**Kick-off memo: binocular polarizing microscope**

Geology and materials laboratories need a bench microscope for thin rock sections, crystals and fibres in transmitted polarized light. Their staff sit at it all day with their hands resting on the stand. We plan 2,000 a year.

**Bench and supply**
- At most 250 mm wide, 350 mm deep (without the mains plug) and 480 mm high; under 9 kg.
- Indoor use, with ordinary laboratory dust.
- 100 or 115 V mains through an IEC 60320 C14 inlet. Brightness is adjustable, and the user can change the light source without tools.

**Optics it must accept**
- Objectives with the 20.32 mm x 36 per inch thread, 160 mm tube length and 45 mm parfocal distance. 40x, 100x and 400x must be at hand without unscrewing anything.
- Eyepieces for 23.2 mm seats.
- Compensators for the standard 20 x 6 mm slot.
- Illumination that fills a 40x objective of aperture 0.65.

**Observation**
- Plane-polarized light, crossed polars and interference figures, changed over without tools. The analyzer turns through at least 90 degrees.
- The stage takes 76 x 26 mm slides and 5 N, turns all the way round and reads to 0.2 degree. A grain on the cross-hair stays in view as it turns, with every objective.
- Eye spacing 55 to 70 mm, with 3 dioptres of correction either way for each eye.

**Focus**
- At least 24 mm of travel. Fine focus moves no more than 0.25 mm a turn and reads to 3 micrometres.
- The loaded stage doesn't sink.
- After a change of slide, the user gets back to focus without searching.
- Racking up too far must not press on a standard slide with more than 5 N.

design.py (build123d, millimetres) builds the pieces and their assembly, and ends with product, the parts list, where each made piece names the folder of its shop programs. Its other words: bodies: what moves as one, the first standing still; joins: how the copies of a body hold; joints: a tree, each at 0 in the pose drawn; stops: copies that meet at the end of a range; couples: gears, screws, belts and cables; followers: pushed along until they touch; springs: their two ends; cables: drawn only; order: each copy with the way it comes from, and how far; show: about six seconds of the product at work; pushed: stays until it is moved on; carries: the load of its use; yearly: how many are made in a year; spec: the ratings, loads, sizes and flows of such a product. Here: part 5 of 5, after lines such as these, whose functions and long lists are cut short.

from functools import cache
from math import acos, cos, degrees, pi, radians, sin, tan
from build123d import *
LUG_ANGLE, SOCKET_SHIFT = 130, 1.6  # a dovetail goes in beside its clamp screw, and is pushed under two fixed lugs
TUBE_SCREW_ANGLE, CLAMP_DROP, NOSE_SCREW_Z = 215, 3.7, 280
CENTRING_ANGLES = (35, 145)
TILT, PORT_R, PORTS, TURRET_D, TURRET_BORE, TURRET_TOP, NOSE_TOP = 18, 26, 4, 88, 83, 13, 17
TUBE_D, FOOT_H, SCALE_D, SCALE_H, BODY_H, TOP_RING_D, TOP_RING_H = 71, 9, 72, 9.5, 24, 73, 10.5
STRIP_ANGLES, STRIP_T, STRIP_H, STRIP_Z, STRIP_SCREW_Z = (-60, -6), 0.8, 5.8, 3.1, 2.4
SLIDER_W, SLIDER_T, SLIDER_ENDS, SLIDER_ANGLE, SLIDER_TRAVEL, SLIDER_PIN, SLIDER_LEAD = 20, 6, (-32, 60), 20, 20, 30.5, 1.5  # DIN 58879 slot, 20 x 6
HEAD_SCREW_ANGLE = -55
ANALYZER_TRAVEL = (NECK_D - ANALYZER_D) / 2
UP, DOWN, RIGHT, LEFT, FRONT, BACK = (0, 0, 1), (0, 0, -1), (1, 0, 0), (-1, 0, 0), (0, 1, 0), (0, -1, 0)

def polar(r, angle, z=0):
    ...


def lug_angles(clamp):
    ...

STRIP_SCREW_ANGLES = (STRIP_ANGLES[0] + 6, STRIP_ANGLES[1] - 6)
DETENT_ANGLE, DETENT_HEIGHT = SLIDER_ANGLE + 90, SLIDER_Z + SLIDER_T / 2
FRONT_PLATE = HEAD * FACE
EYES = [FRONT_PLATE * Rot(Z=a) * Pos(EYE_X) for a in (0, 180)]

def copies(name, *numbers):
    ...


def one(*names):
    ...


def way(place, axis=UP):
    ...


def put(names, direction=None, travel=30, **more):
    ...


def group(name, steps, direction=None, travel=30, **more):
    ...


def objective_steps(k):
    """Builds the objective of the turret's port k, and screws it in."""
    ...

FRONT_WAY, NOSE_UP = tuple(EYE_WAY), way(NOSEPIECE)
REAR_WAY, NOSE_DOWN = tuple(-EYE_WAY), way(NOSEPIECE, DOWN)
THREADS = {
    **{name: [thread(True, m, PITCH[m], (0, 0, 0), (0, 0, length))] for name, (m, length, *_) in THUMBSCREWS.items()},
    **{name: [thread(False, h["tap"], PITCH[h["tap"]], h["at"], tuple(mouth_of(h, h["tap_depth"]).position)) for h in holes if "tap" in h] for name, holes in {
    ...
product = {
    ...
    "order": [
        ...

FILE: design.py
        *group("bracket", [put("Stage bracket-1"), put(one("Spring plunger", "Plunger pin"), BACK)], path=[[0, 0, 32], [0, 160, 0]]), put(copies("Bracket screw", 1, 2), FRONT, 20),
        *group("stage", [
            put("Stage ring-1"), put(one("Bearing outer ring", "Bearing inner ring"), UP, 15), put("Stage-1", UP, 20), put("Stage vernier-1", LEFT, 10),
            put(copies("Vernier screw", 1, 2) + ["Stage lock screw-1"], LEFT, 15), put(copies("Stage clip", 1, 2), UP, 10), put(copies("Clip screw", 1, 2), UP, 10)],
            path=[[0, 1.5, 0], [0, 0, 22], [0, 160, 0]]),
        *[put(name, polar(1, a), 20) for name, a in zip(("Stage screw-1", *copies("Centring screw", 1, 2)), (0, *CENTRING_ANGLES))],
        *group("nosepiece", [
            put("Nose plate-1"), put("Nose tube-1", DOWN, 30), put("Nose lens-1", UP, 15),
            *group("turret", [put("Turret-1"), put(one("Pivot outer ring", "Pivot inner ring"), NOSE_DOWN, 15), put("Pivot shim-1", NOSE_DOWN, 10),
                              put(["Pivot outer ring-2", "Pivot inner ring-2"], NOSE_DOWN, 10)], NOSE_DOWN, 20),
            *[put(name, NOSE_DOWN) for name in one("Disc spring", "Pivot washer", "Pivot screw")], put(one("Turret detent", "Turret ball"), NOSE_UP, 15)],
            path=[[0, 0, -27], [0, 120, 0]]),
        put("Clamp screw-1", RIGHT), put("Keeper screw-1", LEFT),
        *[step for k in range(PORTS) for step in objective_steps(k)],
        *[put(f"Lug screw-{n}", polar(1, a), 20) for n, a in enumerate(lug_angles(TUBE_SCREW_ANGLE), 1)],
        *group("tube", [
            put("Tube body-1"), put("Wheel pin-1", UP, 15), *group("wheel", [put("Bertrand wheel-1"), put("Bertrand lens-1", UP, 10)], UP, 15),
            put("Top ring-1", UP, 10), put(copies("Tube body screw", 4, 5, 6), UP, 20), put(["Turret detent-3", "Turret ball-3"], UP, 15),
            *[put(f"Lug screw-{n}", polar(1, a), 20) for n, a in enumerate(lug_angles(HEAD_SCREW_ANGLE), 3)], put("Scale washer-1", DOWN, 15), put("Scale ring-1", DOWN, 15),
            *group("analyzer", [put("Analyzer cell-1"), put("Analyzer-1", DOWN, 5)], DOWN, 15), put("Analyzer screw-1", LEFT), put(one("Small detent", "Small ball"), FRONT, 20),
            *group("foot", [put("Tube foot-1"), put("Vernier strip-1", polar(1, sum(STRIP_ANGLES) / 2), 10),
                            *[put(f"Strip screw-{n}", polar(1, a), 10) for n, a in enumerate(STRIP_SCREW_ANGLES, 1)]], DOWN, 10),
            put(copies("Tube body screw", 1, 2, 3), DOWN, 20),
            *group("slider", [put("Compensator slider-1"), put("Wave plate-1", UP, 5), put("Slider pin-1", DOWN, 10)], polar(1, SLIDER_ANGLE), TUBE_D),
            put(["Turret detent-2", "Turret ball-2"], polar(1, DETENT_ANGLE))], path=[polar(SOCKET_SHIFT, TUBE_SCREW_ANGLE), (0, 0, 15)]),
        put("Tube screw-1", polar(1, TUBE_SCREW_ANGLE)),
        *group("head", [
            put("Head shell-1"), put("Head flange-1", DOWN, 20), put(copies("Flange screw", 1, 2, 3, 4) + ["Tube lens-1"], DOWN, 15),
            put("Inclining prism-1", FRONT_WAY, 85), put("Beam splitter-1", FRONT_WAY),
            *group("front", [put("Front plate-1"), put(copies("Eye slide", 1, 2), FRONT_WAY, 10),
                             *[step for n, eye in enumerate(EYES, 1) for step in group(f"eye tube {n}", [
                                 put(f"Eyepiece tube-{n}"), put(f"Eyepiece sleeve-{n}", FRONT_WAY, 20), put(f"Key pin-{n}", way(eye, RIGHT), 6), put(f"Dioptre ring-{n}", REAR_WAY, 60)], FRONT_WAY, 25)],
                             *[put(copies(name, 1, 2), REAR_WAY, 10) for name in ("Shim", "Slide washer", "Circlip", "Side prism")]], FRONT_WAY),
            put(copies("Plate screw", 1, 3), way(FRONT_PLATE, BACK), 10), put(copies("Plate screw", 2, 4), way(FRONT_PLATE, FRONT), 10)],
            path=[polar(SOCKET_SHIFT, HEAD_SCREW_ANGLE), (0, 0, 15)]),
        put("Head set screw-1", polar(1, HEAD_SCREW_ANGLE), 20),
        *[step for n in (1, 2) for step in group(f"eyepiece {n}", [put(f"Eyepiece-{n}"), put(f"Field lens-{n}", REAR_WAY, 40), put(f"Eye lens-{n}", FRONT_WAY, 20),
                                                                   put(f"Key pin-{n + 2}", way(EYES[n - 1], RIGHT), 6), *[put("Reticle-1", REAR_WAY, 15)] * (n == 1)], FRONT_WAY)],
    ],
    "show": [
        {"move": {"switch": 20, "coarse": -240, "analyzer slide": ANALYZER_TRAVEL, "compensator": SLIDER_TRAVEL}, "seconds": 1}, {"light": True, "seconds": 0.3},
        {"move": {"turret": 90, "dimmer": 10}, "seconds": 1}, {"move": {"coarse": -8, "eye 1": 6, "eye 2": 6, "dioptre 1": 1080, "dioptre 2": 1080}, "seconds": 1},
        {"move": {"fine": 1080}, "seconds": 0.8}, {"move": {"analyzer slide": 0}, "seconds": 0.5},
        {"move": {"analyzer": 45, "compensator": 0}, "seconds": 0.7}, {"move": {"stage": 180}, "seconds": 1.2},
    ],
    "carries": [{"on": one("Stage"), "newtons": 5}],
    "spec": {"volts": 115, "watts": 35, "size": [None, None, 430], "grams": 7000},
}
for name, threads in THREADS.items():
    product["pieces"][name]["threads"] = threads
